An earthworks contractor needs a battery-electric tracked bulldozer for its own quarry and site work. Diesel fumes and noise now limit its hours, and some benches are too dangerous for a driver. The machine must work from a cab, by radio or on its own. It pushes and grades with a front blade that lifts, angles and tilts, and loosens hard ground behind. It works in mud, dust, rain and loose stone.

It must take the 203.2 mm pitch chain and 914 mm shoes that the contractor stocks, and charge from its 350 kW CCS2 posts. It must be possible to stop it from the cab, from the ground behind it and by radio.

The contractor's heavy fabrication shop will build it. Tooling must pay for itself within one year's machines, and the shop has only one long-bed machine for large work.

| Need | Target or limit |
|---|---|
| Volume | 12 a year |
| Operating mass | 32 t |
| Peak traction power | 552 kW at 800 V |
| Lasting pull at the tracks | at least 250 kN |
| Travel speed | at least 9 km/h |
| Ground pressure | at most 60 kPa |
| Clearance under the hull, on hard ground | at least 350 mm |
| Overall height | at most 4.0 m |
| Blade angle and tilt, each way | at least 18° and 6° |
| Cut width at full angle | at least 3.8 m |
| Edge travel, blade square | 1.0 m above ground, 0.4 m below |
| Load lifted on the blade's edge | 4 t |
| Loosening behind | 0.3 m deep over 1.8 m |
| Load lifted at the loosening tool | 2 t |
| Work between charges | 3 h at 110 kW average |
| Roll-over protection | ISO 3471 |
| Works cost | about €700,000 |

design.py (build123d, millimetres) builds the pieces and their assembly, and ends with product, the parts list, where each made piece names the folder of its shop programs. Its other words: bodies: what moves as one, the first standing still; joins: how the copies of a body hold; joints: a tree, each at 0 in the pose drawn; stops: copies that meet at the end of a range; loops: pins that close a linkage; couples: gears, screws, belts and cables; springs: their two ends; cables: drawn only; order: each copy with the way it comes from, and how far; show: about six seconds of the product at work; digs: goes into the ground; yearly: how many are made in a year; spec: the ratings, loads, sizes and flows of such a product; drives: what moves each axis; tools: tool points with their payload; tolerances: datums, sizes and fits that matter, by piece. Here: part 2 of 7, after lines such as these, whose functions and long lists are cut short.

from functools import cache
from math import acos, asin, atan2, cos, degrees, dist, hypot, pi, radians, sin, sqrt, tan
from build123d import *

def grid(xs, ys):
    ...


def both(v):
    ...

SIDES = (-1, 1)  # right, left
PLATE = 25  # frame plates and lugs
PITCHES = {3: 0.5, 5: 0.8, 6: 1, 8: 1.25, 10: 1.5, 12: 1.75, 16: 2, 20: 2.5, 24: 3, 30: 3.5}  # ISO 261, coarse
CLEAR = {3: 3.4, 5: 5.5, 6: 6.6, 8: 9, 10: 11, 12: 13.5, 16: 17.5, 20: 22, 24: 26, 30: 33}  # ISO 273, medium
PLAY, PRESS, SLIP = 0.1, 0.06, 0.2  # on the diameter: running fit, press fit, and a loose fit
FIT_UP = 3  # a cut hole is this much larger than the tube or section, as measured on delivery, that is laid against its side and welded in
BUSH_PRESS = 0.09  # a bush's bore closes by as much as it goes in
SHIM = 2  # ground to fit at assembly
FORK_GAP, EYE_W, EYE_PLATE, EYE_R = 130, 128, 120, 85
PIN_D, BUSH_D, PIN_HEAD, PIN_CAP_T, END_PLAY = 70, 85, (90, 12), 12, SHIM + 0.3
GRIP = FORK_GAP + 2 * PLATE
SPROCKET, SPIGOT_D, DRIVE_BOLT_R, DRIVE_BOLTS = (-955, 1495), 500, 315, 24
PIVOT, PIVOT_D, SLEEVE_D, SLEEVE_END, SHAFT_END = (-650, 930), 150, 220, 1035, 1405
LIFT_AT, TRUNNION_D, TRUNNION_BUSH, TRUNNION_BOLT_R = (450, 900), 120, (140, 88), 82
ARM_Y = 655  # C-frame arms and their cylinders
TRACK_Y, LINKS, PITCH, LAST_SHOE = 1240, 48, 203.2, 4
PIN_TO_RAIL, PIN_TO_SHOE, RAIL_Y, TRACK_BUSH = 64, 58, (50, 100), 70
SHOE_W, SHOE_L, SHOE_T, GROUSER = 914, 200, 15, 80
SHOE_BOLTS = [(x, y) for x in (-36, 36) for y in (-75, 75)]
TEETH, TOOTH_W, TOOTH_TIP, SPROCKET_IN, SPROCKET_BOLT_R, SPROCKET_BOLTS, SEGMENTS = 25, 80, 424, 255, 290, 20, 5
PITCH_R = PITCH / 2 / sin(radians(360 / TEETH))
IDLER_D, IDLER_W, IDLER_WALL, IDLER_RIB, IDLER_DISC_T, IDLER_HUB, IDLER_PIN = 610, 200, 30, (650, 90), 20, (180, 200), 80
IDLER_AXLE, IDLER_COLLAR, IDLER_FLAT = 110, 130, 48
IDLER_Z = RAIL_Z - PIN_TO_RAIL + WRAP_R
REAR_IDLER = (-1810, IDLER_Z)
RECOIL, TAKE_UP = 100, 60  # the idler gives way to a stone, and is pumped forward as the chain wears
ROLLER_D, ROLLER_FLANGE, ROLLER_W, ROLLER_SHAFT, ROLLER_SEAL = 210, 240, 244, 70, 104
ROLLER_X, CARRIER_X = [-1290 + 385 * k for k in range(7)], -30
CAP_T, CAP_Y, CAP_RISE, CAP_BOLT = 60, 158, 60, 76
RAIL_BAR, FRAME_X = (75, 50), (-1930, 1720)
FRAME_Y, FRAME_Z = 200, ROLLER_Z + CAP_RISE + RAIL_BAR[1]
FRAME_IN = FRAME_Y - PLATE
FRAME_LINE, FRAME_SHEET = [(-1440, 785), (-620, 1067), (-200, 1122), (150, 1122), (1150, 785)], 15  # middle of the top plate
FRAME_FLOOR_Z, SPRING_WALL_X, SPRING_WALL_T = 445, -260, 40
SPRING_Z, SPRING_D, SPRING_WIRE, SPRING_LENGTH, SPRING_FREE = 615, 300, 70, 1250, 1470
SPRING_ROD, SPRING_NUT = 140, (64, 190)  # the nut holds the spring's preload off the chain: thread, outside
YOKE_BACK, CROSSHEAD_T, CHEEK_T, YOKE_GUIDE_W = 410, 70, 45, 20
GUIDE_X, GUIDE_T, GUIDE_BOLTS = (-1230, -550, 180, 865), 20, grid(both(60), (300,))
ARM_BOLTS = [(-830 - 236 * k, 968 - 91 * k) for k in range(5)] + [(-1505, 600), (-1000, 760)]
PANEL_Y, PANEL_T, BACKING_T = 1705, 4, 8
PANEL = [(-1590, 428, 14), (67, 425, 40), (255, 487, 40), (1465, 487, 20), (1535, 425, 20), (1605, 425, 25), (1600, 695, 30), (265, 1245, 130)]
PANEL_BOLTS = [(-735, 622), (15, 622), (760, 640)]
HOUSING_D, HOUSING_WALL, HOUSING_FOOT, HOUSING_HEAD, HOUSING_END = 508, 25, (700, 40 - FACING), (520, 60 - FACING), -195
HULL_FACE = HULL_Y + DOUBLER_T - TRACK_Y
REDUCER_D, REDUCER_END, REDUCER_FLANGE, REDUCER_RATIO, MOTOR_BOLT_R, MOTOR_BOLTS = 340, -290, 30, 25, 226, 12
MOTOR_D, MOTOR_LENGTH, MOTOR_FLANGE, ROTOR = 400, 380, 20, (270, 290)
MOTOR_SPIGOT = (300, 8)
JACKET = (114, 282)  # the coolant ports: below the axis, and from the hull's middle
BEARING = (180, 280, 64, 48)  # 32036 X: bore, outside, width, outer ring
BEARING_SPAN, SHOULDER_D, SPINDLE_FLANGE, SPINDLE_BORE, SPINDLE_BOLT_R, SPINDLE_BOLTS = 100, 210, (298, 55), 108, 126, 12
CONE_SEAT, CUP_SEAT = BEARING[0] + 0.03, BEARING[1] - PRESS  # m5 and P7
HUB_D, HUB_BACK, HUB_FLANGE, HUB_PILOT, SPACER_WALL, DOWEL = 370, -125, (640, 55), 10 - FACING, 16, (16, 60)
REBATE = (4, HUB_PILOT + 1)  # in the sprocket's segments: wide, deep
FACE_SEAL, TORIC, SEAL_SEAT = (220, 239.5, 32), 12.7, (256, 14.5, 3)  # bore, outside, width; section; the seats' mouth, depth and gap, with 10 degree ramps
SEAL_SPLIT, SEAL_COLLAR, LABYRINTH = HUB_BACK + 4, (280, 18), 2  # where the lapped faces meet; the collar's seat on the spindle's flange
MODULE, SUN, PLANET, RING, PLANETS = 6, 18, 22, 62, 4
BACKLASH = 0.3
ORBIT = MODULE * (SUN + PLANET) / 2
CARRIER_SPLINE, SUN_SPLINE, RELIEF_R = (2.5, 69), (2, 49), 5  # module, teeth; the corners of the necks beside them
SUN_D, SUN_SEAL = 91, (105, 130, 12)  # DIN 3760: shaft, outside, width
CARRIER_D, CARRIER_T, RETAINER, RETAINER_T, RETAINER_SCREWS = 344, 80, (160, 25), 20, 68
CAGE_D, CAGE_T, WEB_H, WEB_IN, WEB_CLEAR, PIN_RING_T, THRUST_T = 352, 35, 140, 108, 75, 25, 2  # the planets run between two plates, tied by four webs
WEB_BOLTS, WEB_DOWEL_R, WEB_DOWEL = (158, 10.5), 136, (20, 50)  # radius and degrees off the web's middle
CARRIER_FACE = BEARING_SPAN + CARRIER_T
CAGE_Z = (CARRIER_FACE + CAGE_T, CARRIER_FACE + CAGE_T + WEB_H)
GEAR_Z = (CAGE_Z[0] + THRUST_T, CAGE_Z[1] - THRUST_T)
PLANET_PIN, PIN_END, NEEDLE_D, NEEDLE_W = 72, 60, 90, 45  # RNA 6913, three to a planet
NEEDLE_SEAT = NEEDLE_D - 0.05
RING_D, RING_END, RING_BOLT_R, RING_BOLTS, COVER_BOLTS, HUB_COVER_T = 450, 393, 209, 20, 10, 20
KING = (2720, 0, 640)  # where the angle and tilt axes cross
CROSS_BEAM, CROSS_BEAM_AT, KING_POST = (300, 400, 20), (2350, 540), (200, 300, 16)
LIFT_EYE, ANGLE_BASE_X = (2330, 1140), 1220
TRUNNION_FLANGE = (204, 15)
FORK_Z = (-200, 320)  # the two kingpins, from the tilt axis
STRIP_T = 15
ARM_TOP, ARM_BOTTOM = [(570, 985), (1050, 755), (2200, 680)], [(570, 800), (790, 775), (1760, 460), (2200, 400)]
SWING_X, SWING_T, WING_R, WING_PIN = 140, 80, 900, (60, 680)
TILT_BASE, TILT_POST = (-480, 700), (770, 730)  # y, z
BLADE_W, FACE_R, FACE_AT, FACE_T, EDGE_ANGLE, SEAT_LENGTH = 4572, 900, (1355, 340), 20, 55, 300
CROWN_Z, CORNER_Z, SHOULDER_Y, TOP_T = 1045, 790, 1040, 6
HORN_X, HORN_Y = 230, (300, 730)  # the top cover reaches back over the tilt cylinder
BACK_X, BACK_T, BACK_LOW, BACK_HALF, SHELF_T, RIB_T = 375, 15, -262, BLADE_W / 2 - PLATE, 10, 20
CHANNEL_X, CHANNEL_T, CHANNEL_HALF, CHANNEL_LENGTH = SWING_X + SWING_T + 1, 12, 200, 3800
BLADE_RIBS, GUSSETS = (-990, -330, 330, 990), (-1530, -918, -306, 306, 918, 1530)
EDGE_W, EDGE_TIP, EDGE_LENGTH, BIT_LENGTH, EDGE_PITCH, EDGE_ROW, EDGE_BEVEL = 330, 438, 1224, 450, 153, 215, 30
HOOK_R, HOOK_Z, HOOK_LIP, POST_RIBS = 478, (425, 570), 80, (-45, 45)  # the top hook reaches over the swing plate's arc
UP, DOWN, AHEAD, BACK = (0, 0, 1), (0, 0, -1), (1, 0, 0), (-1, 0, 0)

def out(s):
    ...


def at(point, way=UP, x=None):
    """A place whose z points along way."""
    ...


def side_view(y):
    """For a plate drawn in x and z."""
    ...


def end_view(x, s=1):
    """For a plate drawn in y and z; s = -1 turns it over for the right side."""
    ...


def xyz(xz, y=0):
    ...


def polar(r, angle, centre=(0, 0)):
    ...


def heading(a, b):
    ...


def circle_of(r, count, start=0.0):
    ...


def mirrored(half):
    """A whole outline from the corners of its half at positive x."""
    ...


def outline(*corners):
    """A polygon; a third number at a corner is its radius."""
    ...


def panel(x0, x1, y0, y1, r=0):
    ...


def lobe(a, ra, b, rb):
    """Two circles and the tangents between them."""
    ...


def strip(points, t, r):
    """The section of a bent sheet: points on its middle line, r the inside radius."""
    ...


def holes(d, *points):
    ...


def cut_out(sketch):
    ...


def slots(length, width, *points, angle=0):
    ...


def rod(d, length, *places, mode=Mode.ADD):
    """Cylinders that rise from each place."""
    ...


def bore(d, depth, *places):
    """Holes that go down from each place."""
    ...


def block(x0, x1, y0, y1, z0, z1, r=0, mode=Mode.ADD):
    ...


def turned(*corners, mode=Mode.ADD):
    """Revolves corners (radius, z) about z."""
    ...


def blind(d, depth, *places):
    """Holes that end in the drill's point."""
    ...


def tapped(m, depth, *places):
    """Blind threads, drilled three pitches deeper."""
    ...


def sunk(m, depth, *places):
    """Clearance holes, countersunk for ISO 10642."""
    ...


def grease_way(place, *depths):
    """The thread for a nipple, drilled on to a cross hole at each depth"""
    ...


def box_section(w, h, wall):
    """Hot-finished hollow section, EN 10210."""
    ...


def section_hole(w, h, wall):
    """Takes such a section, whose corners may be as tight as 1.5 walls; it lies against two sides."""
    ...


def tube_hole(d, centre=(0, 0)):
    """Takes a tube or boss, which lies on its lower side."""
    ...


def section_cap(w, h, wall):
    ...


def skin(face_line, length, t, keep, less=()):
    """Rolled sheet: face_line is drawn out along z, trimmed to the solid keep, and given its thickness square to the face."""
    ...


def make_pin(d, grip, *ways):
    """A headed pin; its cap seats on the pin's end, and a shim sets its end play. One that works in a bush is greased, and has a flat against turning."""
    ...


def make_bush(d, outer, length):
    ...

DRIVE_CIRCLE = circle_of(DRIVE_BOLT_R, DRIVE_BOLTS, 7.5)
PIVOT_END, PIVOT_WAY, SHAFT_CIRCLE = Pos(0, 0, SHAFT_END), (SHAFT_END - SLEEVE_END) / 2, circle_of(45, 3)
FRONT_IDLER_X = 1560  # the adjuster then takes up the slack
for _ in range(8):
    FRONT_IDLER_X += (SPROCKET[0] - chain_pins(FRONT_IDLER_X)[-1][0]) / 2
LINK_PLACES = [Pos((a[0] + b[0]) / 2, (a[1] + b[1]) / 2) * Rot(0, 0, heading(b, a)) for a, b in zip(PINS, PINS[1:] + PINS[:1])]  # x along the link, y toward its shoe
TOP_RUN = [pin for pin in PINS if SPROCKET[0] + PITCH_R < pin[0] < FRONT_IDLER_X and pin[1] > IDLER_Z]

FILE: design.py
TOP_SLOPE = radians(heading(TOP_RUN[-1], TOP_RUN[0]))
CARRIER = (CARRIER_X, TOP_RUN[0][1] + (CARRIER_X - TOP_RUN[0][0]) * tan(TOP_SLOPE) - (PIN_TO_RAIL + ROLLER_D / 2) / cos(TOP_SLOPE))
CHAIN_NUTS = [link * at((x, PIN_TO_SHOE, z), out(1)) for link in LINK_PLACES for x, z in SHOE_BOLTS]


@cache
def make_chain():
    with BuildPart(mode=Mode.PRIVATE) as link:
        with BuildSketch(Plane.XY.offset(RAIL_Y[0]), Plane.XY.offset(-RAIL_Y[1])):
            add(outline(*mirrored([(PITCH / 2 + 5, -PIN_TO_RAIL), (PITCH / 2 + 5, 25), (62, PIN_TO_SHOE)])))
            cut_out(panel(-54, 54, -26, 26))
        extrude(amount=RAIL_Y[1] - RAIL_Y[0])
        rod(TRACK_BUSH, 2 * RAIL_Y[1] + 12, (PITCH / 2, 0, -RAIL_Y[1] - 6))
        bore(20, PIN_TO_SHOE - 26, *(at((x, PIN_TO_SHOE, z), out(1)) for x, z in SHOE_BOLTS))
    with BuildPart() as p:
        with Locations(*LINK_PLACES):
            add(link.part)
    return p.part


@cache
def make_shoe():
    """Rolled single-grouser section; its lip curves about the chain's pin under the next shoe, and is notched over the links."""
    with BuildPart() as p:
        with BuildSketch(Plane.YZ):
            add(outline((0, 0), (SHOE_L, 0), (SHOE_L, SHOE_T), (35, SHOE_T, 8), (26, GROUSER, 4), (10, GROUSER, 4), (3, SHOE_T), (0, SHOE_T)))
            add(outline((165, 0), (SHOE_L, 0), (SHOE_L, -2), (218, -4.5, 40), (234, -12), (228, -21), (206, -12, 45), (182, -12)))
        extrude(amount=SHOE_W / 2, both=True)
        block(*both(RAIL_Y[1] + 10), 160, 240, -25, 0, mode=Mode.SUBTRACT)
        bore(CLEAR[20], SHOE_T, *(Pos(y, SHOE_L / 2 + x, SHOE_T) for x, y in SHOE_BOLTS))
    return p.part


SEGMENT_TURNS = [360 * (2 / TEETH + k / SEGMENTS) for k in range(SEGMENTS)]  # the first joint lies one link past the top
SEGMENT_BOLTS, SEGMENT_THREAD = circle_of(SPROCKET_BOLT_R, SPROCKET_BOLTS, 9)[:SPROCKET_BOLTS // SEGMENTS], 45
SPROCKET_CIRCLE = circle_of(SPROCKET_BOLT_R, SPROCKET_BOLTS, 9 + SEGMENT_TURNS[0])


@cache
def make_sprocket_segment():
    """Five teeth, from root to root; its rebate sits on the hub flange's shoulder, and it comes off outward."""
    seat, flank, span = TRACK_BUSH / 2 + 1, radians(28), 360 / SEGMENTS
    gap = outline((-seat / sin(flank), 0, seat), *((25, s * (seat / cos(flank) + 25 * tan(flank))) for s in SIDES))
    apex = polar(2, span / 2)  # leaves a gap to its neighbours
    with BuildPart() as p:
        with BuildSketch():
            Circle(TOOTH_TIP)
            holes(2 * (SPROCKET_IN - REBATE[0]), (0, 0))
            with PolarLocations(PITCH_R + 0.95, TEETH):
                cut_out(gap)
            add(outline(apex, polar(600, 0, apex), polar(600, span, apex)), mode=Mode.INTERSECT)
        extrude(amount=TOOTH_W / 2, both=True)
        bore(2 * SPROCKET_IN, REBATE[1], Pos(0, 0, TOOTH_W / 2))
        for d, depth in ((20, SEGMENT_THREAD), (20 - PITCHES[20], TOOTH_W)):
            bore(d, depth, *(Pos(*c, TOOTH_W / 2) for c in SEGMENT_BOLTS))
    return p.part


@cache
def make_frame_side():
    with BuildPart() as p:
        with BuildSketch():
            add(outline((FRAME_X[0], FRAME_Z), (FRAME_X[1], FRAME_Z), (FRAME_X[1], 670, 30), (1450, 700), (160, 1150, 100), (-210, 1150, 200), (-630, 1080, 200), (-1790, 680, 100), (FRAME_X[0], 590, 60)))
            tube_hole(SLEEVE_D, PIVOT)
            holes(IDLER_PIN, REAR_IDLER)
            slots(RECOIL + TAKE_UP + IDLER_PIN, IDLER_PIN + 1, (FRONT_IDLER_X + (TAKE_UP - RECOIL) / 2, IDLER_Z))
            holes(70, (FRONT_IDLER_X - YOKE_BACK - 80, SPRING_Z - 5))  # to the adjuster's grease valve
            holes(24, *ARM_BOLTS)
        extrude(amount=PLATE / 2, both=True)
    return p.part


@cache
def make_frame_rail():
    with BuildPart() as p:
        block(-1480, FRAME_X[1], *both(RAIL_BAR[0] / 2), *both(RAIL_BAR[1] / 2))
        bore(20, RAIL_BAR[1], *(Pos(x + u, CAP_Y - FRAME_Y + RAIL_BAR[0] / 2, RAIL_BAR[1] / 2) for x in ROLLER_X for u in both(CAP_BOLT)))
    return p.part


@cache
def make_frame_top():
    with BuildPart() as p:
        with BuildSketch():
            add(strip(FRAME_LINE, FRAME_SHEET, 60))
        extrude(amount=FRAME_IN, both=True)
    return p.part


@cache
def make_frame_floor():
    with BuildPart() as p:
        block(FRAME_LINE[0][0], 1000, *both(FRAME_IN), 0, FRAME_SHEET)
        block(SPRING_WALL_X - 210, SPRING_WALL_X - 60, *both(SPRING_NUT[1] / 2 + 15), 0, FRAME_SHEET, 20, Mode.SUBTRACT)  # for the spring's nut
    return p.part


@cache
def make_frame_end():
    with BuildPart() as p:
        block(*both(FRAME_IN), FRAME_FLOOR_Z + FRAME_SHEET, FRAME_LINE[0][1] - 5, *both(FRAME_SHEET / 2))
    return p.part


@cache
def make_spring_wall():
    with BuildPart() as p:
        with BuildSketch():
            add(panel(*both(FRAME_IN), FRAME_FLOOR_Z + FRAME_SHEET, 1050))
            holes(SPRING_ROD + 4, (0, SPRING_Z))
        extrude(amount=SPRING_WALL_T / 2, both=True)
    return p.part


@cache
def make_yoke_guide():
    with BuildPart() as p:
        block(1000, FRAME_X[1], *both(YOKE_GUIDE_W / 2), 0, 40)
    return p.part


PIVOT_BOSS, COLLAR_BORE = (SLEEVE_END + 3 - TRACK_Y, SHAFT_END - 1 - TRACK_Y), 184  # the frame floats inward as the equalizer rocks
PIVOT_BUSH = (170, 110)


@cache
def make_pivot_boss():
    with BuildPart() as p:
        with BuildSketch(Plane.XY.offset(PIVOT_BOSS[0])):
            Circle(SLEEVE_D / 2)
            holes(PIVOT_BUSH[0], (0, 0))
        extrude(amount=PIVOT_BOSS[1] - PIVOT_BOSS[0])
    return p.part


@cache
def make_pivot_collar():
    return ring_of(SLEEVE_D, COLLAR_BORE, FRAME_Y - PIVOT_BOSS[1])


def make_pivot_bush():
    return make_bush(PIVOT_D + PLAY, *PIVOT_BUSH)


@cache
def make_shaft_cap():
    with BuildPart() as p:
        with BuildSketch():
            Circle(89)
            holes(CLEAR[20], *SHAFT_CIRCLE)
            holes(26, (0, 0))
        extrude(amount=20)
    return p.part


@cache
def make_idler_arm():
    with BuildPart() as p:
        with BuildSketch():
            add(lobe((PIVOT[0] - 20, PIVOT[1]), 165, (REAR_IDLER[0] + 35, IDLER_Z + 45), 130))
            holes(IDLER_PIN + 26, REAR_IDLER)
            holes(26, PIVOT)  # for the grease gun
            holes(CLEAR[24], *ARM_BOLTS)
        extrude(amount=PLATE / 2, both=True)
    return p.part


@cache
def make_guide_hanger():
    with BuildPart() as p:
        with BuildSketch():
            add(outline(*mirrored([(95, GUIDE_BOLTS[0][1] - 35, 20), (125, FRAME_Z - 10)])))
            holes(20, *GUIDE_BOLTS)
        extrude(amount=GUIDE_T / 2, both=True)
    return p.part


@cache
def make_chain_guide():
    with BuildPart() as p:
        with BuildSketch():
            add(outline(*mirrored([(100, 115, 20), (165, 165, 20), (165, 330), (130, FRAME_Z - 10)])))
            holes(CLEAR[20], *GUIDE_BOLTS)
        extrude(amount=GUIDE_T / 2, both=True)
    return p.part


@cache
def make_carrier_post():
    high = CARRIER[1] - CAP_RISE - FRAME_LINE[2][1] - FRAME_SHEET / 2
    with BuildPart() as p:
        with BuildSketch():
            add(outline(*mirrored([(CAP_BOLT + 67, -high), (CAP_BOLT + 30, 0)])))
        extrude(amount=20, both=True)
        tapped(20, 40, *(at((x, 0, 4), out(1)) for x in both(CAP_BOLT)))
    return p.part


@cache
def make_panel_post():
    length = PANEL_Y - BACKING_T - TRACK_Y - FRAME_Y
    with BuildPart() as p:
        rod(80, length, (0, 0, 0))
        tapped(20, 35, Pos(0, 0, length))
    return p.part


@cache
def make_panel_backing():
    with BuildPart() as p:
        with BuildSketch():
            add(outline((-1530, 412, 10), (1580, 412, 25), (1580, 680, 30), (265, 1220, 130)))
            holes(CLEAR[20], *PANEL_BOLTS)
            cut_out(outline((-420, 740, 30), (1050, 740, 30), (265, 1090, 80)))
        extrude(amount=BACKING_T / 2, both=True)
    return p.part


@cache
def make_side_panel():
    with BuildPart() as p:
        with BuildSketch():
            add(outline(*PANEL))
            holes(CLEAR[20], *PANEL_BOLTS)
        extrude(amount=PANEL_T / 2, both=True)
    return p.part


@cache
def make_roller():
    r, flange, w, seal = ROLLER_D / 2, ROLLER_FLANGE / 2, ROLLER_W / 2, CAP_Y - CAP_T / 2 - 0.5
    half = [(r - 12, 26, 10), (r, RAIL_Y[0] - 6), (r, RAIL_Y[1] + 7, 4), (flange, RAIL_Y[1] + 12), (flange, w - 2), (flange - 2, w), (ROLLER_SEAL / 2, w), (ROLLER_SEAL / 2, seal), ((ROLLER_SHAFT + PLAY) / 2, seal)]
    with BuildPart() as p:
        turned(*half, *((c[0], -c[1], *c[2:]) for c in half[::-1]))
    return p.part


@cache
def make_roller_shaft():
    """With the two collars that it is bolted on by."""
    with BuildPart() as p:
        with BuildSketch(*(Plane.XY.offset(z) for z in both(CAP_Y))):
            add(outline(*mirrored([(53, -55, 50), (53, 15), (CAP_BOLT + 27, 15), (CAP_BOLT + 27, CAP_RISE)])))
        extrude(amount=CAP_T / 2, both=True)
        rod(ROLLER_SHAFT, 2 * CAP_Y + CAP_T + 6, (0, 0, -CAP_Y - CAP_T / 2 - 3))
        bore(CLEAR[20], CAP_RISE - 15, *(at((x, CAP_RISE, z), out(1)) for x, z in grid(both(CAP_BOLT), both(CAP_Y))))
    return p.part


def ring_of(outer, inner, t):
    with BuildPart() as p:
        with BuildSketch():
            Circle(outer / 2)
            holes(inner, (0, 0))
        extrude(amount=t / 2, both=True)
    return p.part


@cache
def make_idler():
    r, w, hub, disc = IDLER_D / 2, IDLER_W / 2, IDLER_HUB[0] / 2, IDLER_W / 2 - IDLER_DISC_T / 2
    half = [(IDLER_RIB[0] / 2, IDLER_RIB[1] / 2), (r, IDLER_RIB[1] / 2), (r, w), (r - IDLER_WALL, w), (r - IDLER_WALL, disc), (hub, disc), (hub, IDLER_HUB[1] / 2), ((IDLER_AXLE + PLAY) / 2, IDLER_HUB[1] / 2)]
    with BuildPart() as p:
        turned(*half, *((x, -z) for x, z in half[::-1]))
    return p.part


@cache
def make_idler_axle():
    """Hollow, for the pin; a flat on each collar keeps it from turning."""
    r, collar, inner, end = IDLER_AXLE / 2, IDLER_COLLAR / 2, IDLER_HUB[1] / 2 + 0.5, CHEEK_IN - 0.5
    half = [(r, inner), (collar, inner), (collar, end), ((IDLER_PIN + PLAY) / 2, end)]
    with BuildPart() as p:
        turned(*half, *((x, -z) for x, z in half[::-1]))
        for low, high in ((end - 14, end), (-end, 14 - end)):
            block(-collar, -IDLER_FLAT, *both(collar), low, high, mode=Mode.SUBTRACT)
    return p.part


def make_idler_pin():
    return make_pin(IDLER_PIN, 2 * FRAME_Y)


@cache
def make_idler_spacer():
    return ring_of(160, IDLER_PIN + 2, FRAME_IN - CHEEK_IN)


@cache
def make_yoke_cheek():
    half = IDLER_Z - FRAME_Z - 0.5
    with BuildPart() as p:
        with BuildSketch():
            add(outline((-YOKE_BACK, -half), (105, -half, 50), (105, half, 50), (-YOKE_BACK, half)))
            holes(IDLER_PIN, (0, 0))
        extrude(amount=CHEEK_T / 2, both=True)
    return p.part


CHEEK_IN = FRAME_IN - 1 - CHEEK_T


@cache
def make_crosshead():
    with BuildPart() as p:
        with BuildSketch():
            add(outline(*mirrored([(CHEEK_IN, -150), (CHEEK_IN, 5), (60, 85)])))
            holes(CLEAR[24], (0, 0))
        extrude(amount=CROSSHEAD_T / 2, both=True)
    return p.part


NUT_END = -SPRING_WALL_T - SPRING_NUT[0]


@cache
def make_adjuster():
    """Grease cylinder with the spring's seat and guide rod; z from the spring wall."""
    end, guide, rim = FRONT_IDLER_X - YOKE_BACK - SPRING_WALL_X, SPRING_ROD / 2, SPRING_D / 2 - 2
    with BuildPart() as p:
        turned((0, NUT_END - 6), (SPRING_NUT[0] / 2, NUT_END - 6), (SPRING_NUT[0] / 2, -SPRING_WALL_T), (guide, -SPRING_WALL_T), (guide, SPRING_LENGTH), (rim, SPRING_LENGTH), (rim, SPRING_LENGTH + 30), (75, SPRING_LENGTH + 50),
               (75, end - 50), (55, end - 50), (55, end), (0, end))
        bore(24, 50, Pos(0, 0, end))
        rod(22, 170, at((-85, 0, end - 80), AHEAD))  # fill and relief valves
    return p.part


@cache
def make_spring_nut():
    with BuildPart() as p:
        rod(SPRING_NUT[1], 20, (0, 0, -20))
        with BuildSketch():
            RegularPolygon(47.5, 6, major_radius=False)
        extrude(amount=-SPRING_NUT[0])
        bore(SPRING_NUT[0], SPRING_NUT[0], Pos())
    return p.part


@cache
def make_recoil_spring():
    with BuildPart() as p:
        turned((SPRING_D / 2, 0), (SPRING_D / 2, SPRING_LENGTH), (SPRING_D / 2 - SPRING_WIRE, SPRING_LENGTH), (SPRING_D / 2 - SPRING_WIRE, 0))
    return p.part


# ---------------------------------------------------------------- final drive
def flank(module, teeth, backlash):
    """Half a hobbed tooth about the x axis, as (radius, degrees): the fillet that the hob's rounded tip leaves, then the involute."""
    r, slope, corner = module * teeth / 2, radians(20), 0.2 * module
    half, deep = pi * module / 4 - backlash / 2, 1.25 * module - corner
    lean = lambda radius: acos(min(r * cos(slope) / radius, 1))
    root = []
    for a in map(radians, (0, 25, 40, 50, 58, 64, 70)):
        x, y = -deep * tan(a) - corner * sin(a), r - deep - corner * cos(a)
        root.append((hypot(x, y), degrees((half + deep * (tan(slope) + tan(a)) + corner / cos(slope)) / r + atan2(x, y))))
    radii = [root[-1][0] + (r + module - root[-1][0]) * (k / 6) ** 1.5 for k in range(7)]
    return root, [(x, degrees(half / r + tan(slope) - slope - tan(lean(x)) + lean(x))) for x in radii]


def gear(module, teeth, backlash=BACKLASH):
    """Involute teeth of 20 degrees, one on the x axis."""
    root, face = flank(module, teeth, backlash)
    root[-1] = face[0]
    with BuildSketch(mode=Mode.PRIVATE) as s:
        with BuildLine():
            tooth = [Edge.make_spline([Vector(polar(r, way * a)) for r, a in part]) for way in SIDES for part in (root, face)]
            tooth.append(Edge.make_three_point_arc(polar(face[-1][0], -face[-1][1]), (face[-1][0], 0), polar(*face[-1])))
            tooth.append(Edge.make_three_point_arc(polar(*root[0]), polar(root[0][0], 180 / teeth), polar(root[0][0], 360 / teeth - root[0][1])))
            add([Rot(0, 0, 360 * k / teeth) * e for k in range(teeth) for e in tooth])
        make_face()
    return s.sketch


def socket(module, teeth, play, low, high, turn=0.0):
    """Corners of a broached inner gear or spline: its gaps reach from low to high modules about the pitch circle."""
    r, slope = module * teeth / 2, radians(20)
    lean = lambda radius: acos(min(r * cos(slope) / radius, 1))
    steps = 4 if module > 4 else 3
    side = [(x, degrees((pi * module / 4 + play / 2) / r + tan(slope) - slope - tan(lean(x)) + lean(x))) for x in (r + module * (low + (high - low) * k / steps) for k in range(steps + 1))]
    return [polar(x, turn + 360 * k / teeth + a) for k in range(teeth) for x, a in [*((x, -a) for x, a in side), *side[::-1]]]


RING_TEETH = socket(MODULE, RING, BACKLASH, -0.8, 1.25, -180 / RING)
CARRIER_TEETH = socket(*CARRIER_SPLINE, 0.1, -0.7, 1.1)
MOTOR_CIRCLE = circle_of(MOTOR_BOLT_R, MOTOR_BOLTS, 15)
SPINDLE_CIRCLE, SPINDLE_DOWELS = (circle_of(SPINDLE_BOLT_R, SPINDLE_BOLTS, a) for a in (0, 180 / SPINDLE_BOLTS))
RETAINER_CIRCLE = circle_of(RETAINER_SCREWS, 8, 22.5)
RING_CIRCLE, COVER_CIRCLE = circle_of(RING_BOLT_R, RING_BOLTS), circle_of(RING_BOLT_R, COVER_BOLTS)
PLANET_CIRCLE = circle_of(ORBIT, PLANETS)
WEB_TURNS = [360 * (k + 0.5) / PLANETS for k in range(PLANETS)]
CAGE_BOLTS, CAGE_DOWELS = [polar(WEB_BOLTS[0], a + u) for a in WEB_TURNS for u in both(WEB_BOLTS[1])], [polar(WEB_DOWEL_R, a) for a in WEB_TURNS]
SPINDLE_START, SPINDLE_END = HOUSING_END - 25, CARRIER_FACE - SHIM
HUB_FACE = TOOTH_W / 2 + HUB_FLANGE[1]
RING_DOWELS = circle_of(RING_BOLT_R, 2, 180 / RING_BOLTS)
SPACER_DOWELS = [at((*polar(HUB_D / 2, a), 0), (*polar(1, a), 0), UP) for a in (0, 120, 240)]


@cache
def make_housing_foot():
    with BuildPart() as p:
        with BuildSketch():
            Circle(HOUSING_FOOT[0] / 2)
            holes(REDUCER_D, (0, 0))  # the reducer's pilot, in line with the spindle's
            holes(CLEAR[24], *DRIVE_CIRCLE)
        extrude(amount=HOUSING_FOOT[1])
        tapped(16, 24, *(at((*c, 0), DOWN) for c in MOTOR_CIRCLE))
    return p.part


@cache
def make_housing_tube():
    with BuildPart() as p:
        with BuildSketch():
            Circle(HOUSING_D / 2)
            holes(HOUSING_D - 2 * HOUSING_WALL, (0, 0))
        extrude(amount=HOUSING_END - HOUSING_HEAD[1] - HULL_FACE - HOUSING_FOOT[1])
    return p.part


@cache
def make_housing_head():
    with BuildPart() as p:
        with BuildSketch():
            Circle(HOUSING_HEAD[0] / 2 + 15)
            holes(BEARING[0] + PLAY, (0, 0))
            holes(CLEAR[20], *SPINDLE_CIRCLE)
            holes(DOWEL[0], *SPINDLE_DOWELS)
        extrude(amount=-HOUSING_HEAD[1])
    return p.part


def cut_teeth(module, teeth, backlash, low, high):
    """Takes the gaps between the teeth out of a turned blank."""
    with BuildSketch(mode=Mode.PRIVATE) as gaps:
        Circle(module * (teeth / 2 + 2))
        cut_out(gear(module, teeth, backlash))
    extrude(Pos(0, 0, low) * gaps.sketch, high - low, dir=UP, mode=Mode.SUBTRACT)


SPLINE_START = BEARING_SPAN + 26


@cache
def make_spindle():
    r, inner, flange = BEARING[0] / 2, SPINDLE_BORE / 2, HOUSING_END + SPINDLE_FLANGE[1]
    module, teeth = CARRIER_SPLINE
    neck, tip, seat, step = int(module * (teeth / 2 - 1.25)), module * (teeth / 2 + 1) - 0.1, CONE_SEAT / 2, flange - SEAL_COLLAR[1]
    with BuildPart() as p:
        turned((inner, SPINDLE_START), (r - 2, SPINDLE_START), (r, SPINDLE_START + 2), (r, HOUSING_END), (SPINDLE_FLANGE[0] / 2, HOUSING_END), (SPINDLE_FLANGE[0] / 2, step),
               (SEAL_COLLAR[0] / 2, step), (SEAL_COLLAR[0] / 2, flange), (SHOULDER_D / 2, flange), (SHOULDER_D / 2, -BEARING_SPAN), (seat, -BEARING_SPAN), (seat, BEARING_SPAN - 5), (r - 1, BEARING_SPAN - 4),
               (neck, BEARING_SPAN - 4, RELIEF_R), (neck, SPLINE_START, RELIEF_R), (tip, SPLINE_START), (tip, SPINDLE_END), (inner, SPINDLE_END))
        cut_teeth(module, teeth, 0.1, SPLINE_START - RELIEF_R, SPINDLE_END)
        tapped(20, 35, *(at((*c, HOUSING_END), DOWN) for c in SPINDLE_CIRCLE))
        blind(DOWEL[0], DOWEL[1] / 2 + 2, *(at((*c, HOUSING_END), DOWN) for c in SPINDLE_DOWELS))
        blind(SUN_SEAL[1], SUN_SEAL[2], at((0, 0, SPINDLE_START), DOWN))
        tapped(12, 24, *(Pos(*c, SPINDLE_END) for c in RETAINER_CIRCLE))
    return p.part


@cache
def make_sun_seal():
    return ring_of(SUN_SEAL[1], SUN_SEAL[0], SUN_SEAL[2])


@cache
def make_bearing_shim():
    """Sets the hub bearings' preload."""
    with BuildPart() as p:
        with BuildSketch():
            Circle(RETAINER[0] / 2)
            holes(SPINDLE_BORE, (0, 0))
            holes(CLEAR[12], *RETAINER_CIRCLE)
        extrude(amount=SHIM)
    return p.part


@cache
def make_hub_cone():
    """Inner ring with its rollers; its back is on z = 0."""
    d, outer, wide, cup = BEARING
    with BuildPart() as p:
        turned((d / 2, 0), (d / 2 + 24, 0), (d / 2 + 24, 8), (outer / 2 - 14, 10), (outer / 2 - 10.05, wide - cup), (outer / 2 - 22.05, wide), (d / 2, wide))
    return p.part


@cache
def make_hub_cup():
    _, outer, wide, cup = BEARING
    with BuildPart() as p:
        turned((outer / 2, wide - cup), (outer / 2, wide), (outer / 2 - 22, wide), (outer / 2 - 10, wide - cup))
    return p.part


SEAL_RAMP = [(SEAL_SEAT[0] / 2, SEAL_SEAT[2] / 2), (SEAL_SEAT[0] / 2 - SEAL_SEAT[1] * tan(radians(10)), SEAL_SEAT[2] / 2 + SEAL_SEAT[1])]


@cache
def make_seal_ring():
    """Half the face seal; its lapped face is on z = 0."""
    inner, outer, wide = (v / 2 for v in FACE_SEAL)
    with BuildPart() as p:
        turned((inner, 0), (outer, 0), (outer, 2), (outer - 0.75, 2), (outer - 5, wide), (inner, wide))
    return p.part


@cache
def make_seal_toric():
    """Squeezed by 22% between its ring and the ramp."""
    with BuildPart() as p:
        with Locations((0, 0, 9)):
            Torus(FACE_SEAL[1] / 2 + 2, TORIC / 2)
    return p.part


@cache
def make_seal_carrier():
    """Pressed into the hub with sealant, up to the bearing's outer ring."""
    r, wall, end = (CUP_SEAT + BUSH_PRESS) / 2, SEAL_RAMP[1][1], BEARING[2] - BEARING[3] - BEARING_SPAN - SEAL_SPLIT
    with BuildPart() as p:
        turned(*SEAL_RAMP, (r - 22, wall), (r - 22, wall + 8), (r - 7, wall + 8), (r - 7, end), (r - 1, end), (r, end - 1), (r, SEAL_RAMP[0][1]))
    return p.part


@cache
def make_seal_collar():
    """Pressed on the spindle's flange with sealant; its spigot runs in the hub as a labyrinth."""
    r, floor, spigot = (SEAL_COLLAR[0] - BUSH_PRESS) / 2, SEAL_SPLIT - HOUSING_END - SPINDLE_FLANGE[1], BEARING[1] / 2 - LABYRINTH
    end, step = floor + SEAL_COLLAR[1], SEAL_SPLIT - HUB_BACK + LABYRINTH
    with BuildPart() as p:
        turned(*SEAL_RAMP, (SEAL_RAMP[1][0], floor), (r, floor), (r, end - 1), (r + 1, end), (SPINDLE_FLANGE[0] / 2, end), (SPINDLE_FLANGE[0] / 2, step), (spigot, step), (spigot, SEAL_RAMP[0][1]))
    return p.part


@cache
def make_hub_barrel():
    with BuildPart() as p:
        with BuildSketch(Plane.XY.offset(HUB_BACK)):
            Circle(HUB_D / 2)
            holes(CUP_SEAT, (0, 0))
        extrude(amount=HUB_FACE - HUB_BACK)
        bore(DOWEL[0], DOWEL[1], *SPACER_DOWELS)
    return p.part


@cache
def make_hub_flange():
    """Its shoulder centres the sprocket's segments."""
    with BuildPart() as p:
        rod(*HUB_FLANGE, (0, 0, 0))
        rod(2 * SPROCKET_IN - PLAY, HUB_PILOT, (0, 0, -HUB_PILOT))
        for d, points in ((HUB_D + FIT_UP, [(0, FIT_UP / 2)]), (CLEAR[20], SPROCKET_CIRCLE), (CLEAR[16], RING_CIRCLE), (DOWEL[0], RING_DOWELS)):
            bore(d, HUB_FLANGE[1] + HUB_PILOT, *(Pos(*c, HUB_FLANGE[1]) for c in points))
    return p.part


@cache
def make_cup_spacer():
    """The shoulder for both outer rings, pressed in and pinned."""
    r, inner, half = (CUP_SEAT + BUSH_PRESS) / 2, BEARING[1] / 2 - SPACER_WALL, BEARING_SPAN - BEARING[2]
    with BuildPart() as p:
        turned((inner, -half), (r - 1, -half), (r, 1 - half), (r, half - 1), (r - 1, half), (inner, half))
        bore(DOWEL[0], DOWEL[1] + 5, *SPACER_DOWELS)
    return p.part


@cache
def make_dowel(d=DOWEL[0], length=DOWEL[1]):  # ISO 8734
    with BuildPart() as p:
        rod(d, length, (0, 0, 0))
        chamfer(p.edges().filter_by(GeomType.CIRCLE), d / 10)
    return p.part


@cache
def make_planet_carrier():
    with BuildPart() as p:
        with BuildSketch():
            Circle(CARRIER_D / 2)
            cut_out(outline(*CARRIER_TEETH))
        extrude(amount=CARRIER_T)
    return p.part


@cache
def make_cage_plate():
    with BuildPart() as p:
        with BuildSketch():
            Circle(CAGE_D / 2)
            RectangleRounded(RETAINER[0] + 3, RETAINER[0] + 3, RETAINER[1], mode=Mode.SUBTRACT)
            holes(PIN_END, *PLANET_CIRCLE)
        extrude(amount=CAGE_T)
    return p.part


@cache
def make_cage_web():
    """Stands between the first two planets."""
    with BuildPart() as p:
        with BuildSketch():
            Circle(CAGE_D / 2)
            holes(2 * WEB_IN, (0, 0))
            holes(2 * WEB_CLEAR, *PLANET_CIRCLE)
            add(outline((0, 0), polar(300, WEB_TURNS[0] - 24), polar(300, WEB_TURNS[0] + 24)), mode=Mode.INTERSECT)
        extrude(amount=WEB_H)
        tapped(16, 28, *(Pos(*c, WEB_H) for c in CAGE_BOLTS[:2]))
        blind(WEB_DOWEL[0], WEB_DOWEL[1] / 2 + 2, Pos(*CAGE_DOWELS[0], WEB_H))
    return p.part


@cache
def make_carrier_retainer():
    """Its four corners bear on the carrier, between the planets' pins."""
    with BuildPart() as p:
        with BuildSketch():
            RectangleRounded(RETAINER[0], *RETAINER)
            holes(SPINDLE_BORE, (0, 0))
        extrude(amount=RETAINER_T)
        sunk(12, RETAINER_T, *(Pos(*c, RETAINER_T) for c in RETAINER_CIRCLE))
    return p.part


@cache
def make_planet_pin():
    """Pressed into the cage plate; the pin ring slips over its other end."""
    r, (a, b), tight, slip = PLANET_PIN / 2, CAGE_Z, (PIN_END + PRESS) / 2, (PIN_END - PLAY / 2) / 2
    low, high = a - CAGE_T + 1, b + PIN_RING_T
    with BuildPart() as p:
        turned((0, low), (tight - 1, low), (tight, low + 2), (tight, a), (r, a), (r, b - 1), (r - 1, b), (slip, b), (slip, high - 2), (slip - 1, high), (0, high))
    return p.part


@cache
def make_thrust_washer():
    return ring_of(108, PLANET_PIN + 0.5, THRUST_T)


@cache
def make_needle_bearing():
    return ring_of(NEEDLE_D, PLANET_PIN + 0.06, NEEDLE_W)


@cache
def make_planet():
    with BuildPart() as p:
        with BuildSketch():
            add(gear(MODULE, PLANET))
            holes(NEEDLE_SEAT, (0, 0))
        extrude(amount=(GEAR_Z[1] - GEAR_Z[0] - 1) / 2, both=True)
    return p.part


@cache
def make_pin_ring():
    with BuildPart() as p:
        with BuildSketch():
            Circle(CAGE_D / 2)
            holes(MODULE * (SUN + 2) + 8, (0, 0))
            holes(PIN_END, *PLANET_CIRCLE)
            holes(CLEAR[16], *CAGE_BOLTS)
            holes(WEB_DOWEL[0], *CAGE_DOWELS)
        extrude(amount=PIN_RING_T)
    return p.part


SUN_START = REDUCER_END - 90
SUN_LAND, SUN_TEETH = (SUN_START + 120, GEAR_Z[0] - 58), (GEAR_Z[0] - 3, GEAR_Z[1])  # the land lies between the run-outs for the hobs


@cache
def make_sun_shaft():
    module, teeth = SUN_SPLINE
    neck, land, tip, crest, spline = SUN_D / 2, SUN_SEAL[0] / 2, module * (teeth / 2 + 1) - 0.1, MODULE * (SUN / 2 + 1) - 0.1, SUN_START + 80
    with BuildPart() as p:
        turned((0, SUN_START), (tip, SUN_START), (tip, spline), (neck, spline, RELIEF_R), (neck, SUN_LAND[0], RELIEF_R), (land, SUN_LAND[0]), (land, SUN_LAND[1]),
               (neck, SUN_LAND[1], RELIEF_R), (neck, SUN_TEETH[0], RELIEF_R), (crest, SUN_TEETH[0]), (crest, SUN_TEETH[1]), (0, SUN_TEETH[1]))
        cut_teeth(module, teeth, 0.1, SUN_START, spline + RELIEF_R)
        cut_teeth(MODULE, SUN, BACKLASH, SUN_TEETH[0] - RELIEF_R, SUN_TEETH[1])
        rod(40, RING_END - 0.5 - GEAR_Z[1], (0, 0, GEAR_Z[1]))  # thrust button, ground to length at assembly
    return p.part


@cache
def make_ring_gear():
    with BuildPart() as p:
        with BuildSketch(Plane.XY.offset(HUB_FACE)):
            Circle(RING_D / 2)
            cut_out(outline(*RING_TEETH))
        extrude(amount=RING_END - HUB_FACE)
        tapped(16, 30, *(at((*c, HUB_FACE), DOWN) for c in RING_CIRCLE))
        blind(DOWEL[0], DOWEL[1] / 2 + 2, *(at((*c, HUB_FACE), DOWN) for c in RING_DOWELS))
        tapped(12, 24, *(Pos(*c, RING_END) for c in COVER_CIRCLE))
    return p.part


OIL_PLUGS = [polar(150, 108), polar(150, 288)]

@cache
def make_hub_cover():
    """It and the hub flange are bedded on the ring gear in anaerobic sealant; the oil stands to the plugs when these are level."""
    with BuildPart() as p:
        with BuildSketch():
            Circle(RING_D / 2)
            holes(20, *OIL_PLUGS)
        extrude(amount=HUB_COVER_T)
        sunk(12, HUB_COVER_T, *(Pos(*c, HUB_COVER_T) for c in COVER_CIRCLE))
    return p.part


@cache
def make_oil_plug():  # DIN 908, with its sealing ring
    with BuildPart() as p:
        turned((0, -12.5), (10, -12.5), (10, 0), (12.5, 0), (12.5, 5.5), (0, 5.5))
        with BuildSketch(Plane.XY.offset(5.5)):
            RegularPolygon(5, 6, major_radius=False)
        extrude(amount=-7.5, mode=Mode.SUBTRACT)
    return p.part


@cache
def make_reducer_case():
    back, pilot, land = HULL_FACE - REDUCER_FLANGE, (REDUCER_D - PLAY / 2) / 2, HULL_FACE + HOUSING_FOOT[1]
    with BuildPart() as p:
        turned((40, back), (SPIGOT_D / 2 - 2, back), (SPIGOT_D / 2, back + 2), (SPIGOT_D / 2, HULL_FACE), (pilot, HULL_FACE), (pilot, land), (pilot - 5, land + 10), (pilot - 5, -420), (pilot - 25, -400), (pilot - 25, REDUCER_END),
               (75, REDUCER_END), (75, SUN_START - 40), (40, SUN_START - 40))
        rod(MOTOR_SPIGOT[0] + PLAY / 2, MOTOR_SPIGOT[1] + 1, (0, 0, back), mode=Mode.SUBTRACT)
        bore(CLEAR[16], REDUCER_FLANGE, *(Pos(*c, HULL_FACE) for c in MOTOR_CIRCLE))
    return p.part


@cache
def make_reducer_output():
    with BuildPart() as p:
        rod(150 - PLAY, REDUCER_END - SUN_START + 39.5, (0, 0, SUN_START - 39.5))
        extrude(Pos(0, 0, SUN_START - 0.5) * outline(*socket(*SUN_SPLINE, 0.1, -0.7, 1.1)), 100, mode=Mode.SUBTRACT)
    return p.part


MOTOR_FACE = HULL_FACE - REDUCER_FLANGE


@cache
def make_reducer_input():
    with BuildPart() as p:
        rod(80 - PLAY, SUN_START - 40 - MOTOR_FACE - 0.5, (0, 0, MOTOR_FACE + 0.5))
        block(-22, 22, -22, 22, MOTOR_FACE, MOTOR_FACE + 71, mode=Mode.SUBTRACT)
    return p.part


@cache
def make_motor_stator():
    r, room, back = MOTOR_D / 2, ROTOR[0] / 2 + 1.5, MOTOR_FACE - MOTOR_LENGTH
    spigot, nose = MOTOR_SPIGOT[0] / 2, MOTOR_FACE + MOTOR_SPIGOT[1]
    with BuildPart() as p:
        turned((0, back), (r - 15, back), (r, back + 15), (r, MOTOR_FACE - MOTOR_FLANGE), (SPIGOT_D / 2 - 4, MOTOR_FACE - MOTOR_FLANGE), (SPIGOT_D / 2 - 4, MOTOR_FACE),
               (spigot, MOTOR_FACE), (spigot, nose - 1), (spigot - 1, nose), (41, nose), (41, MOTOR_FACE), (35, MOTOR_FACE), (35, MOTOR_FACE - 39), (room, MOTOR_FACE - 39), (room, MOTOR_FACE - 41 - ROTOR[1]), (35, MOTOR_FACE - 41 - ROTOR[1]), (35, back + 15), (0, back + 15))
        block(60, 170, -110, 110, back - 30, back, 15)  # terminal box
        rod(26, 40, *(at((-JACKET[0], s * 150, JACKET[1] - TRACK_Y), out(s)) for s in SIDES))  # coolant
        bore(CLEAR[16], MOTOR_FLANGE, *(Pos(*c, MOTOR_FACE) for c in MOTOR_CIRCLE))
    return p.part


@cache
def make_motor_rotor():
    with BuildPart() as p:
        rod(70 - PLAY, MOTOR_LENGTH - 16, (0, 0, MOTOR_FACE - MOTOR_LENGTH + 16))
        rod(*ROTOR, (0, 0, MOTOR_FACE - 40 - ROTOR[1]))
        block(-22, 22, -22, 22, MOTOR_FACE, MOTOR_FACE + 70)
    return p.part


# ---------------------------------------------------------------- C-frame and angling frame
ANGLE_Z = KING[2] + FORK_Z[1]
BEAM_TOP, BEAM_FRONT = CROSS_BEAM_AT[1] + CROSS_BEAM[1] / 2, CROSS_BEAM_AT[0] + CROSS_BEAM[0] / 2


@cache
def make_arm_plate():
    ledge = ANGLE_Z - 80
    with BuildPart() as p:
        with BuildSketch():
            add(outline((LIFT_AT[0], LIFT_AT[1] + 135), (ANGLE_BASE_X - 80, 1060, 30), (ANGLE_BASE_X - 75, ledge, 30), (2185, ledge, 30), (LIFT_EYE[0] - 80, LIFT_EYE[1] + 90, 85), (LIFT_EYE[0] + 90, LIFT_EYE[1] + 90, 85), (2435, 790, 30),
                        (2535, 770, 40), (2535, 305, 70), (2170, 305, 150), (1750, 425, 300), (770, 745, 300), (LIFT_AT[0], LIFT_AT[1] - 135)))
            add(Pos(LIFT_AT) * Face(Wire.make_circle(136)))
            tube_hole(SLEEVE_D, LIFT_AT)
            holes(PIN_D, LIFT_EYE)
            cut_out(Pos(CROSS_BEAM_AT) * section_hole(*CROSS_BEAM))
            cut_out(panel(ANGLE_BASE_X - 60, ANGLE_BASE_X + 60, ledge - 120, ledge - 20, 15))  # to reach the pin's cap
            cut_out(panel(2265, 2380, ANGLE_Z - 55, ANGLE_Z + 50, 35))
        extrude(amount=PLATE / 2, both=True)
    return p.part


def arm_strip(line):
    (x0, z0), (x1, z1) = line[-2:]
    end = x1 - STRIP_T / 2 * abs(sin(atan2(z1 - z0, x1 - x0)))
    with BuildPart() as p:
        with BuildSketch():
            add(strip([*line[:-1], (end, z1)], STRIP_T, 60))
        extrude(amount=FORK_GAP / 2, both=True)
    return p.part


@cache
def make_arm_top():
    return arm_strip(ARM_TOP)


@cache
def make_arm_bottom():
    return arm_strip(ARM_BOTTOM)


TRUNNION_CIRCLE = circle_of(TRUNNION_BOLT_R, 4, 45)


@cache
def make_arm_boss():
    with BuildPart() as p:
        with BuildSketch():
            Circle(SLEEVE_D / 2)
            holes(TRUNNION_D, (0, 0))
        extrude(amount=-GRIP)
        tapped(16, 26, *(Pos(*c, 0) for c in TRUNNION_CIRCLE))
    return p.part


TRUNNION_TOP, TRUNNION_WAYS = Pos(0, 0, TRUNNION_FLANGE[1] + 7), (196, 247)


@cache
def make_trunnion():
    r = (TRUNNION_D - PLAY) / 2
    with BuildPart() as p:
        turned((0, -265), (r - 3, -265), (r, -262), (r, TRUNNION_FLANGE[1] + 4), (r - 3, TRUNNION_FLANGE[1] + 7), (0, TRUNNION_FLANGE[1] + 7))
        grease_way(TRUNNION_TOP, *TRUNNION_WAYS)
    return p.part


@cache
def make_trunnion_flange():
    with BuildPart() as p:
        with BuildSketch():
            Circle(TRUNNION_FLANGE[0] / 2)
            holes(TRUNNION_D + PLAY, (0, 0))
            holes(CLEAR[16], *TRUNNION_CIRCLE)
        extrude(amount=TRUNNION_FLANGE[1])
    return p.part


def make_cross_beam():
    with BuildPart() as p:
        extrude(box_section(*CROSS_BEAM), ARM_Y + GRIP / 2, both=True)
    return p.part


@cache
def make_beam_cap():
    return section_cap(*CROSS_BEAM)


def make_king_post():
    with BuildPart() as p:
        extrude(box_section(*KING_POST), ANGLE_Z - EYE_PLATE / 2 - BEAM_TOP)
    return p.part


def tongue(root, half):
    with BuildPart() as p:
        with BuildSketch():
            add(outline((root, -half), (root + 60, -half, 60), (80, -85, 60), (80, 85, 60), (root + 60, half, 60), (root, half)))
            holes(BUSH_D, (0, 0))
        extrude(amount=EYE_PLATE / 2, both=True)
    return p.part


def make_lower_tongue():
    return tongue(BEAM_FRONT - KING[0], 190)


def make_upper_tongue():
    return tongue(CROSS_BEAM_AT[0] - 120 - KING[0], 200)


@cache
def make_angle_lug():
    with BuildPart() as p:
        with BuildSketch():
            add(outline((-230, -FORK_GAP / 2), (75, -FORK_GAP / 2, 60), (75, FORK_GAP / 2, 60), (-230, FORK_GAP / 2)))
            holes(PIN_D, (0, 0))
        extrude(amount=PLATE / 2, both=True)
    return p.part


def make_swing_plate():
    y = TILT_BASE[0]
    with BuildSketch() as arc:
        Circle(HOOK_R)
        add(panel(-HOOK_R, HOOK_R, 400, HOOK_R + 1), mode=Mode.INTERSECT)
    with BuildPart() as p:
        with BuildSketch():
            add(outline((-1000, -200), (-220, -320, 100), (220, -320, 100), (1000, -200), (1000, 200), (800, 230), (780, 430, 20), (y + 110, 430, 20), (y + 100, TILT_BASE[1] - 90, 20), (y - 100, TILT_BASE[1] - 90, 20), (y - 110, 430, 20), (-780, 430, 20), (-800, 230), (-1000, 200)))
            add(arc.sketch)
            Circle(WING_R, mode=Mode.INTERSECT)
            holes(TRUNNION_D, (0, 0))
            slots(400, 220, (-490, 0), (490, 0))
        extrude(amount=SWING_T)
        tapped(16, 26, *(at((*c, 0), DOWN) for c in TRUNNION_CIRCLE))
    return p.part


@cache
def make_swing_rib():
    half = [(WING_PIN[1] + 95, SWING_X), (WING_PIN[1] + 85, WING_PIN[0] - EYE_R, 80), (WING_PIN[1] - 110, WING_PIN[0] - EYE_R, 80), (420, 20, 100), (90, -EYE_R, 100)]
    with BuildPart() as p:
        with BuildSketch():
            add(outline(*((c[1], c[0], *c[2:]) for c in mirrored(half))))
            holes(PIN_D, (0, 0), *((WING_PIN[0], y) for y in both(WING_PIN[1])))
        extrude(amount=PLATE / 2, both=True)
    return p.part


@cache
def make_swing_lug():
    with BuildPart() as p:
        with BuildSketch():
            add(outline((SWING_X, -190), (SWING_X, 190), (-EYE_R, 75, 70), (-EYE_R, -75, 70)))
            holes(PIN_D, (0, 0))
        extrude(amount=PLATE / 2, both=True)
    return p.part


@cache
def make_tilt_lug():
    with BuildPart() as p:
        with BuildSketch():
            add(outline((-90, -200), (90, -200), (EYE_R, EYE_R, 80), (-EYE_R, EYE_R, 80)))
            holes(PIN_D, (0, 0))
        extrude(amount=PLATE / 2, both=True)
    return p.part


def make_tilt_packer():
    with BuildPart() as p:
        block(-75, 75, -190, -105, 0, FORK_GAP - SWING_T)
    return p.part


# ---------------------------------------------------------------- blade
HEEL = 270 - EDGE_ANGLE  # where the face's arc runs into the edge seat
BEVEL_LENGTH = PLATE / tan(radians(EDGE_BEVEL))
EDGE_BOLTS = [(EDGE_PITCH * (k - 3.5), EDGE_ROW) for k in range(8)]
BIT_BOLTS = [(x, s) for x in (-135, 0, 135) for s in (EDGE_ROW - 55, EDGE_ROW + 45)]
EDGE_Y, BIT_Y = (-EDGE_LENGTH, 0, EDGE_LENGTH), (BLADE_W - BIT_LENGTH) / 2
PLOUGH_BOLTS = [(y + u, s) for y in EDGE_Y for u, s in EDGE_BOLTS] + [(y + u, s) for y in both(BIT_Y) for u, s in BIT_BOLTS]


def seat(s, depth=0.0):
    """(x, z) at s down the edge seat, depth behind its front."""
    return polar(s, -EDGE_ANGLE, polar(FACE_R + depth, HEEL, FACE_AT))


def seat_place(y, s, depth=0.0):
    """On the edge seat, z out of its front and y up it."""
    return at(xyz(seat(s, depth), y), xyz(polar(-1, HEEL)), out(1))


def crown(half, bottom):
    """The blade from the front, under its top cover."""
    return outline(*mirrored([(half, bottom), (half, CORNER_Z + (BLADE_W / 2 - half) * CROWN_SLOPE), (SHOULDER_Y, CROWN_Z, 30)]))


CROWN_SLOPE = (CROWN_Z - CORNER_Z) / (BLADE_W / 2 - SHOULDER_Y)
TOWER_HALF = BLADE_RIBS[-1] + RIB_T / 2  # the back rises to the crown between the outer ribs


def face_back(z):
    return FACE_AT[0] - sqrt((FACE_R + FACE_T) ** 2 - (z - FACE_AT[1]) ** 2)


def behind_face():
    """All that lies behind the face, from the side."""
    with BuildSketch(mode=Mode.PRIVATE) as s:
        with BuildLine():
            ThreePointArc(polar(FACE_R + FACE_T, 110, FACE_AT), polar(FACE_R + FACE_T, 180, FACE_AT), seat(0, FACE_T))
            Polyline(seat(0, FACE_T), seat(600, FACE_T), (0, -800), (0, 1300), polar(FACE_R + FACE_T, 110, FACE_AT))
        make_face()
    return s.sketch


def make_blade_face():
    with BuildLine() as line:
        ThreePointArc(polar(FACE_R + FACE_T, 115, FACE_AT), polar(FACE_R + FACE_T, 180, FACE_AT), seat(0, FACE_T))
        Line(seat(0, FACE_T), seat(SEAT_LENGTH, FACE_T))
    flat = side_view(0).inverse()
    with BuildPart() as p:
        add(skin(line.line, BLADE_W, -FACE_T, Solid.extrude((flat * end_view(0) * crown(BLADE_W / 2, -800)).face(), (2000, 0, 0))))
        bore(CLEAR[20], FACE_T, *(flat * seat_place(y, s) for y, s in PLOUGH_BOLTS))
    return p.part


def make_blade_back():
    x = BACK_X + BACK_T / 2
    toe = seat((seat(0, FACE_T)[1] - BACK_LOW - BACK_T / 2) / sin(radians(EDGE_ANGLE)), FACE_T)[0]
    with BuildPart() as p:
        with BuildSketch(Plane.XZ):
            add(strip([(x, CROWN_Z + 10), (x, BACK_LOW), (toe, BACK_LOW)], BACK_T, 45))
        extrude(amount=BLADE_W / 2, both=True)
        extrude(end_view(0) * outline(*mirrored([(BACK_HALF, -800), (BACK_HALF, CORNER_Z - SHELF_T), (TOWER_HALF, CORNER_Z - SHELF_T), (TOWER_HALF, CROWN_Z)])), 1000, mode=Mode.INTERSECT)
        bore(SLEEVE_D + FIT_UP, BACK_T, at((BACK_X + BACK_T, 0, FIT_UP / 2), AHEAD))
        bore(8, BACK_T, *(at((BACK_X + BACK_T, *c), AHEAD) for c in SENSOR_SCREWS))
    return p.part


SENSOR_AT = (-150, 850)
SENSOR_SCREWS = [(SENSOR_AT[0] + y, SENSOR_AT[1]) for y in both(65)]


def blade_rib(*foot):
    with BuildPart() as p:
        with BuildSketch():
            add(outline((BACK_X + BACK_T, CROWN_Z), (1000, CROWN_Z), (1000, foot[0][1]), *foot))
            add(behind_face(), mode=Mode.INTERSECT)
        extrude(amount=RIB_T / 2, both=True)
    return p.part


@cache
def make_blade_rib():
    return blade_rib((BACK_X + BACK_T + 50, BACK_LOW + BACK_T / 2), (BACK_X + BACK_T, BACK_LOW + 60))


@cache
def make_hook_rib():
    return blade_rib((BACK_X + BACK_T, SLEEVE_D / 2 + 20))


def post_rib_edge(rise):
    """Its depth, and the slope of the face that it is bevelled to."""
    z = TILT_POST[1] + rise
    return face_back(z) - BACK_X - BACK_T, degrees(asin((z - FACE_AT[1]) / (FACE_R + FACE_T)))


def post_rib(rise):
    """Behind the tilt post, from the back to the face; it lies with z downward."""
    depth, slope = post_rib_edge(rise)
    lean = PLATE / 2 * tan(radians(slope))
    with BuildPart() as p:
        with BuildSketch(Plane.YZ):
            add(outline((0, 0), (0, PLATE), (lean - depth, PLATE), (-lean - depth, 0)))
        extrude(amount=(BLADE_RIBS[-1] - BLADE_RIBS[-2] - RIB_T) / 2, both=True)
    return p.part


def make_lower_post_rib():
    return post_rib(POST_RIBS[0])


def make_upper_post_rib():
    return post_rib(POST_RIBS[1])


def make_top_hook():
    """Holds the blade's top in against the push at its edge; it is welded on with a feeler between it and the swing plate."""
    lip, throat = SWING_X - 1, HOOK_R + 7
    with BuildPart() as p:
        with BuildSketch():
            add(outline((BACK_X, CHANNEL_HALF), (BACK_X, HOOK_Z[1]), (lip - HOOK_LIP, HOOK_Z[1], 40), (lip - HOOK_LIP, HOOK_Z[0], 10), (lip, HOOK_Z[0], 5), (lip, throat, 6), (CHANNEL_X, throat, 6), (CHANNEL_X, CHANNEL_HALF)))
        extrude(amount=EYE_PLATE / 2, both=True)
    return p.part


@cache
def make_blade_shelf():
    with BuildPart() as p:
        block(BACK_X, face_back(CORNER_Z - SHELF_T), *both((BACK_HALF - TOWER_HALF) / 2), 0, SHELF_T)
    return p.part


@cache
def make_horn_gusset():
    with BuildPart() as p:
        with BuildSketch():
            add(outline((BACK_X, CROWN_Z), (HORN_X + 15, CROWN_Z), (HORN_X + 15, CROWN_Z - 15), (BACK_X, CROWN_Z - 130)))
        extrude(amount=SHELF_T / 2, both=True)
    return p.part


@cache
def make_blade_end():
    with BuildPart() as p:
        with BuildSketch():
            add(outline((BACK_X - 10, CORNER_Z), (1000, CORNER_Z), (1000, -470), (560, -470), (BACK_X - 10, -415, 30)))
            add(behind_face(), mode=Mode.INTERSECT)
            cut_out(outline(seat(SEAT_LENGTH, -20), seat(SEAT_LENGTH, 200), seat(700, 200), seat(700, -20)))
        extrude(amount=PLATE / 2, both=True)
    return p.part


@cache
def make_heel_plate():
    with BuildPart() as p:
        with BuildSketch():
            add(outline((BACK_X + 5, -235, 6), (BACK_X + 5, -400, 10), (555, -455, 6)))
        extrude(amount=3, both=True)
    return p.part


@cache
def make_edge_gusset():
    low = BACK_LOW - BACK_T / 2
    with BuildPart() as p:
        with BuildSketch():
            add(outline((450, low), (1000, low), (1000, -300), seat(SEAT_LENGTH - 10, FACE_T), seat(SEAT_LENGTH - 10, FACE_T + 30), (450, low - 25)))
            add(behind_face(), mode=Mode.INTERSECT)
        extrude(amount=RIB_T / 2, both=True)
    return p.part


def make_blade_top():
    lip = lambda z: face_back(z) + 22
    with BuildLine() as line:
        FilletPolyline((-BLADE_W / 2 - 100, CORNER_Z - 100 * CROWN_SLOPE), (-SHOULDER_Y, CROWN_Z), (SHOULDER_Y, CROWN_Z), (BLADE_W / 2 + 100, CORNER_Z - 100 * CROWN_SLOPE), radius=30)
    with BuildSketch() as plan:
        with BuildLine():
            for s in SIDES:
                ThreePointArc((lip(CROWN_Z), s * (SHOULDER_Y + 20)), (lip((CROWN_Z + CORNER_Z) / 2), s * (SHOULDER_Y + BLADE_W / 2) / 2), (lip(CORNER_Z), s * BLADE_W / 2))
            Line((lip(CROWN_Z), -SHOULDER_Y - 20), (lip(CROWN_Z), SHOULDER_Y + 20))
            back = [(BACK_X - 20, BLADE_W / 2), (BACK_X - 20, 2140), (520, 2020), (430, SHOULDER_Y + 25), (BACK_X - 5, TOWER_HALF + 10), (BACK_X - 5, HORN_Y[1] + 60), (HORN_X, HORN_Y[1]), (HORN_X, HORN_Y[0]), (BACK_X - 5, HORN_Y[0] - 90)]
            Polyline((lip(CORNER_Z), BLADE_W / 2), *back, *((x, -y) for x, y in back[::-1]), (lip(CORNER_Z), -BLADE_W / 2))
        make_face()
    with BuildPart() as p:
        add(skin(line.line, 1000, -TOP_T, Solid.extrude((end_view(0).inverse() * plan.sketch).face(), (0, 2000, 0))))
    return p.part


def make_blade_channel():
    x, z = CHANNEL_X + CHANNEL_T / 2, CHANNEL_HALF - CHANNEL_T / 2
    with BuildPart() as p:
        with BuildSketch(Plane.XZ):
            add(strip([(BACK_X, z), (x, z), (x, -z), (BACK_X, -z)], CHANNEL_T, 36))
        extrude(amount=CHANNEL_LENGTH / 2, both=True)
        bore(SLEEVE_D + FIT_UP, CHANNEL_T, at((CHANNEL_X + CHANNEL_T, 0, FIT_UP / 2), AHEAD))
    return p.part


def make_tilt_boss():
    with BuildPart() as p:
        with BuildSketch():
            Circle(SLEEVE_D / 2)
            holes(TRUNNION_BUSH[0], (0, 0))
        extrude(amount=2 * TRUNNION_BUSH[1] + 10)
    return p.part
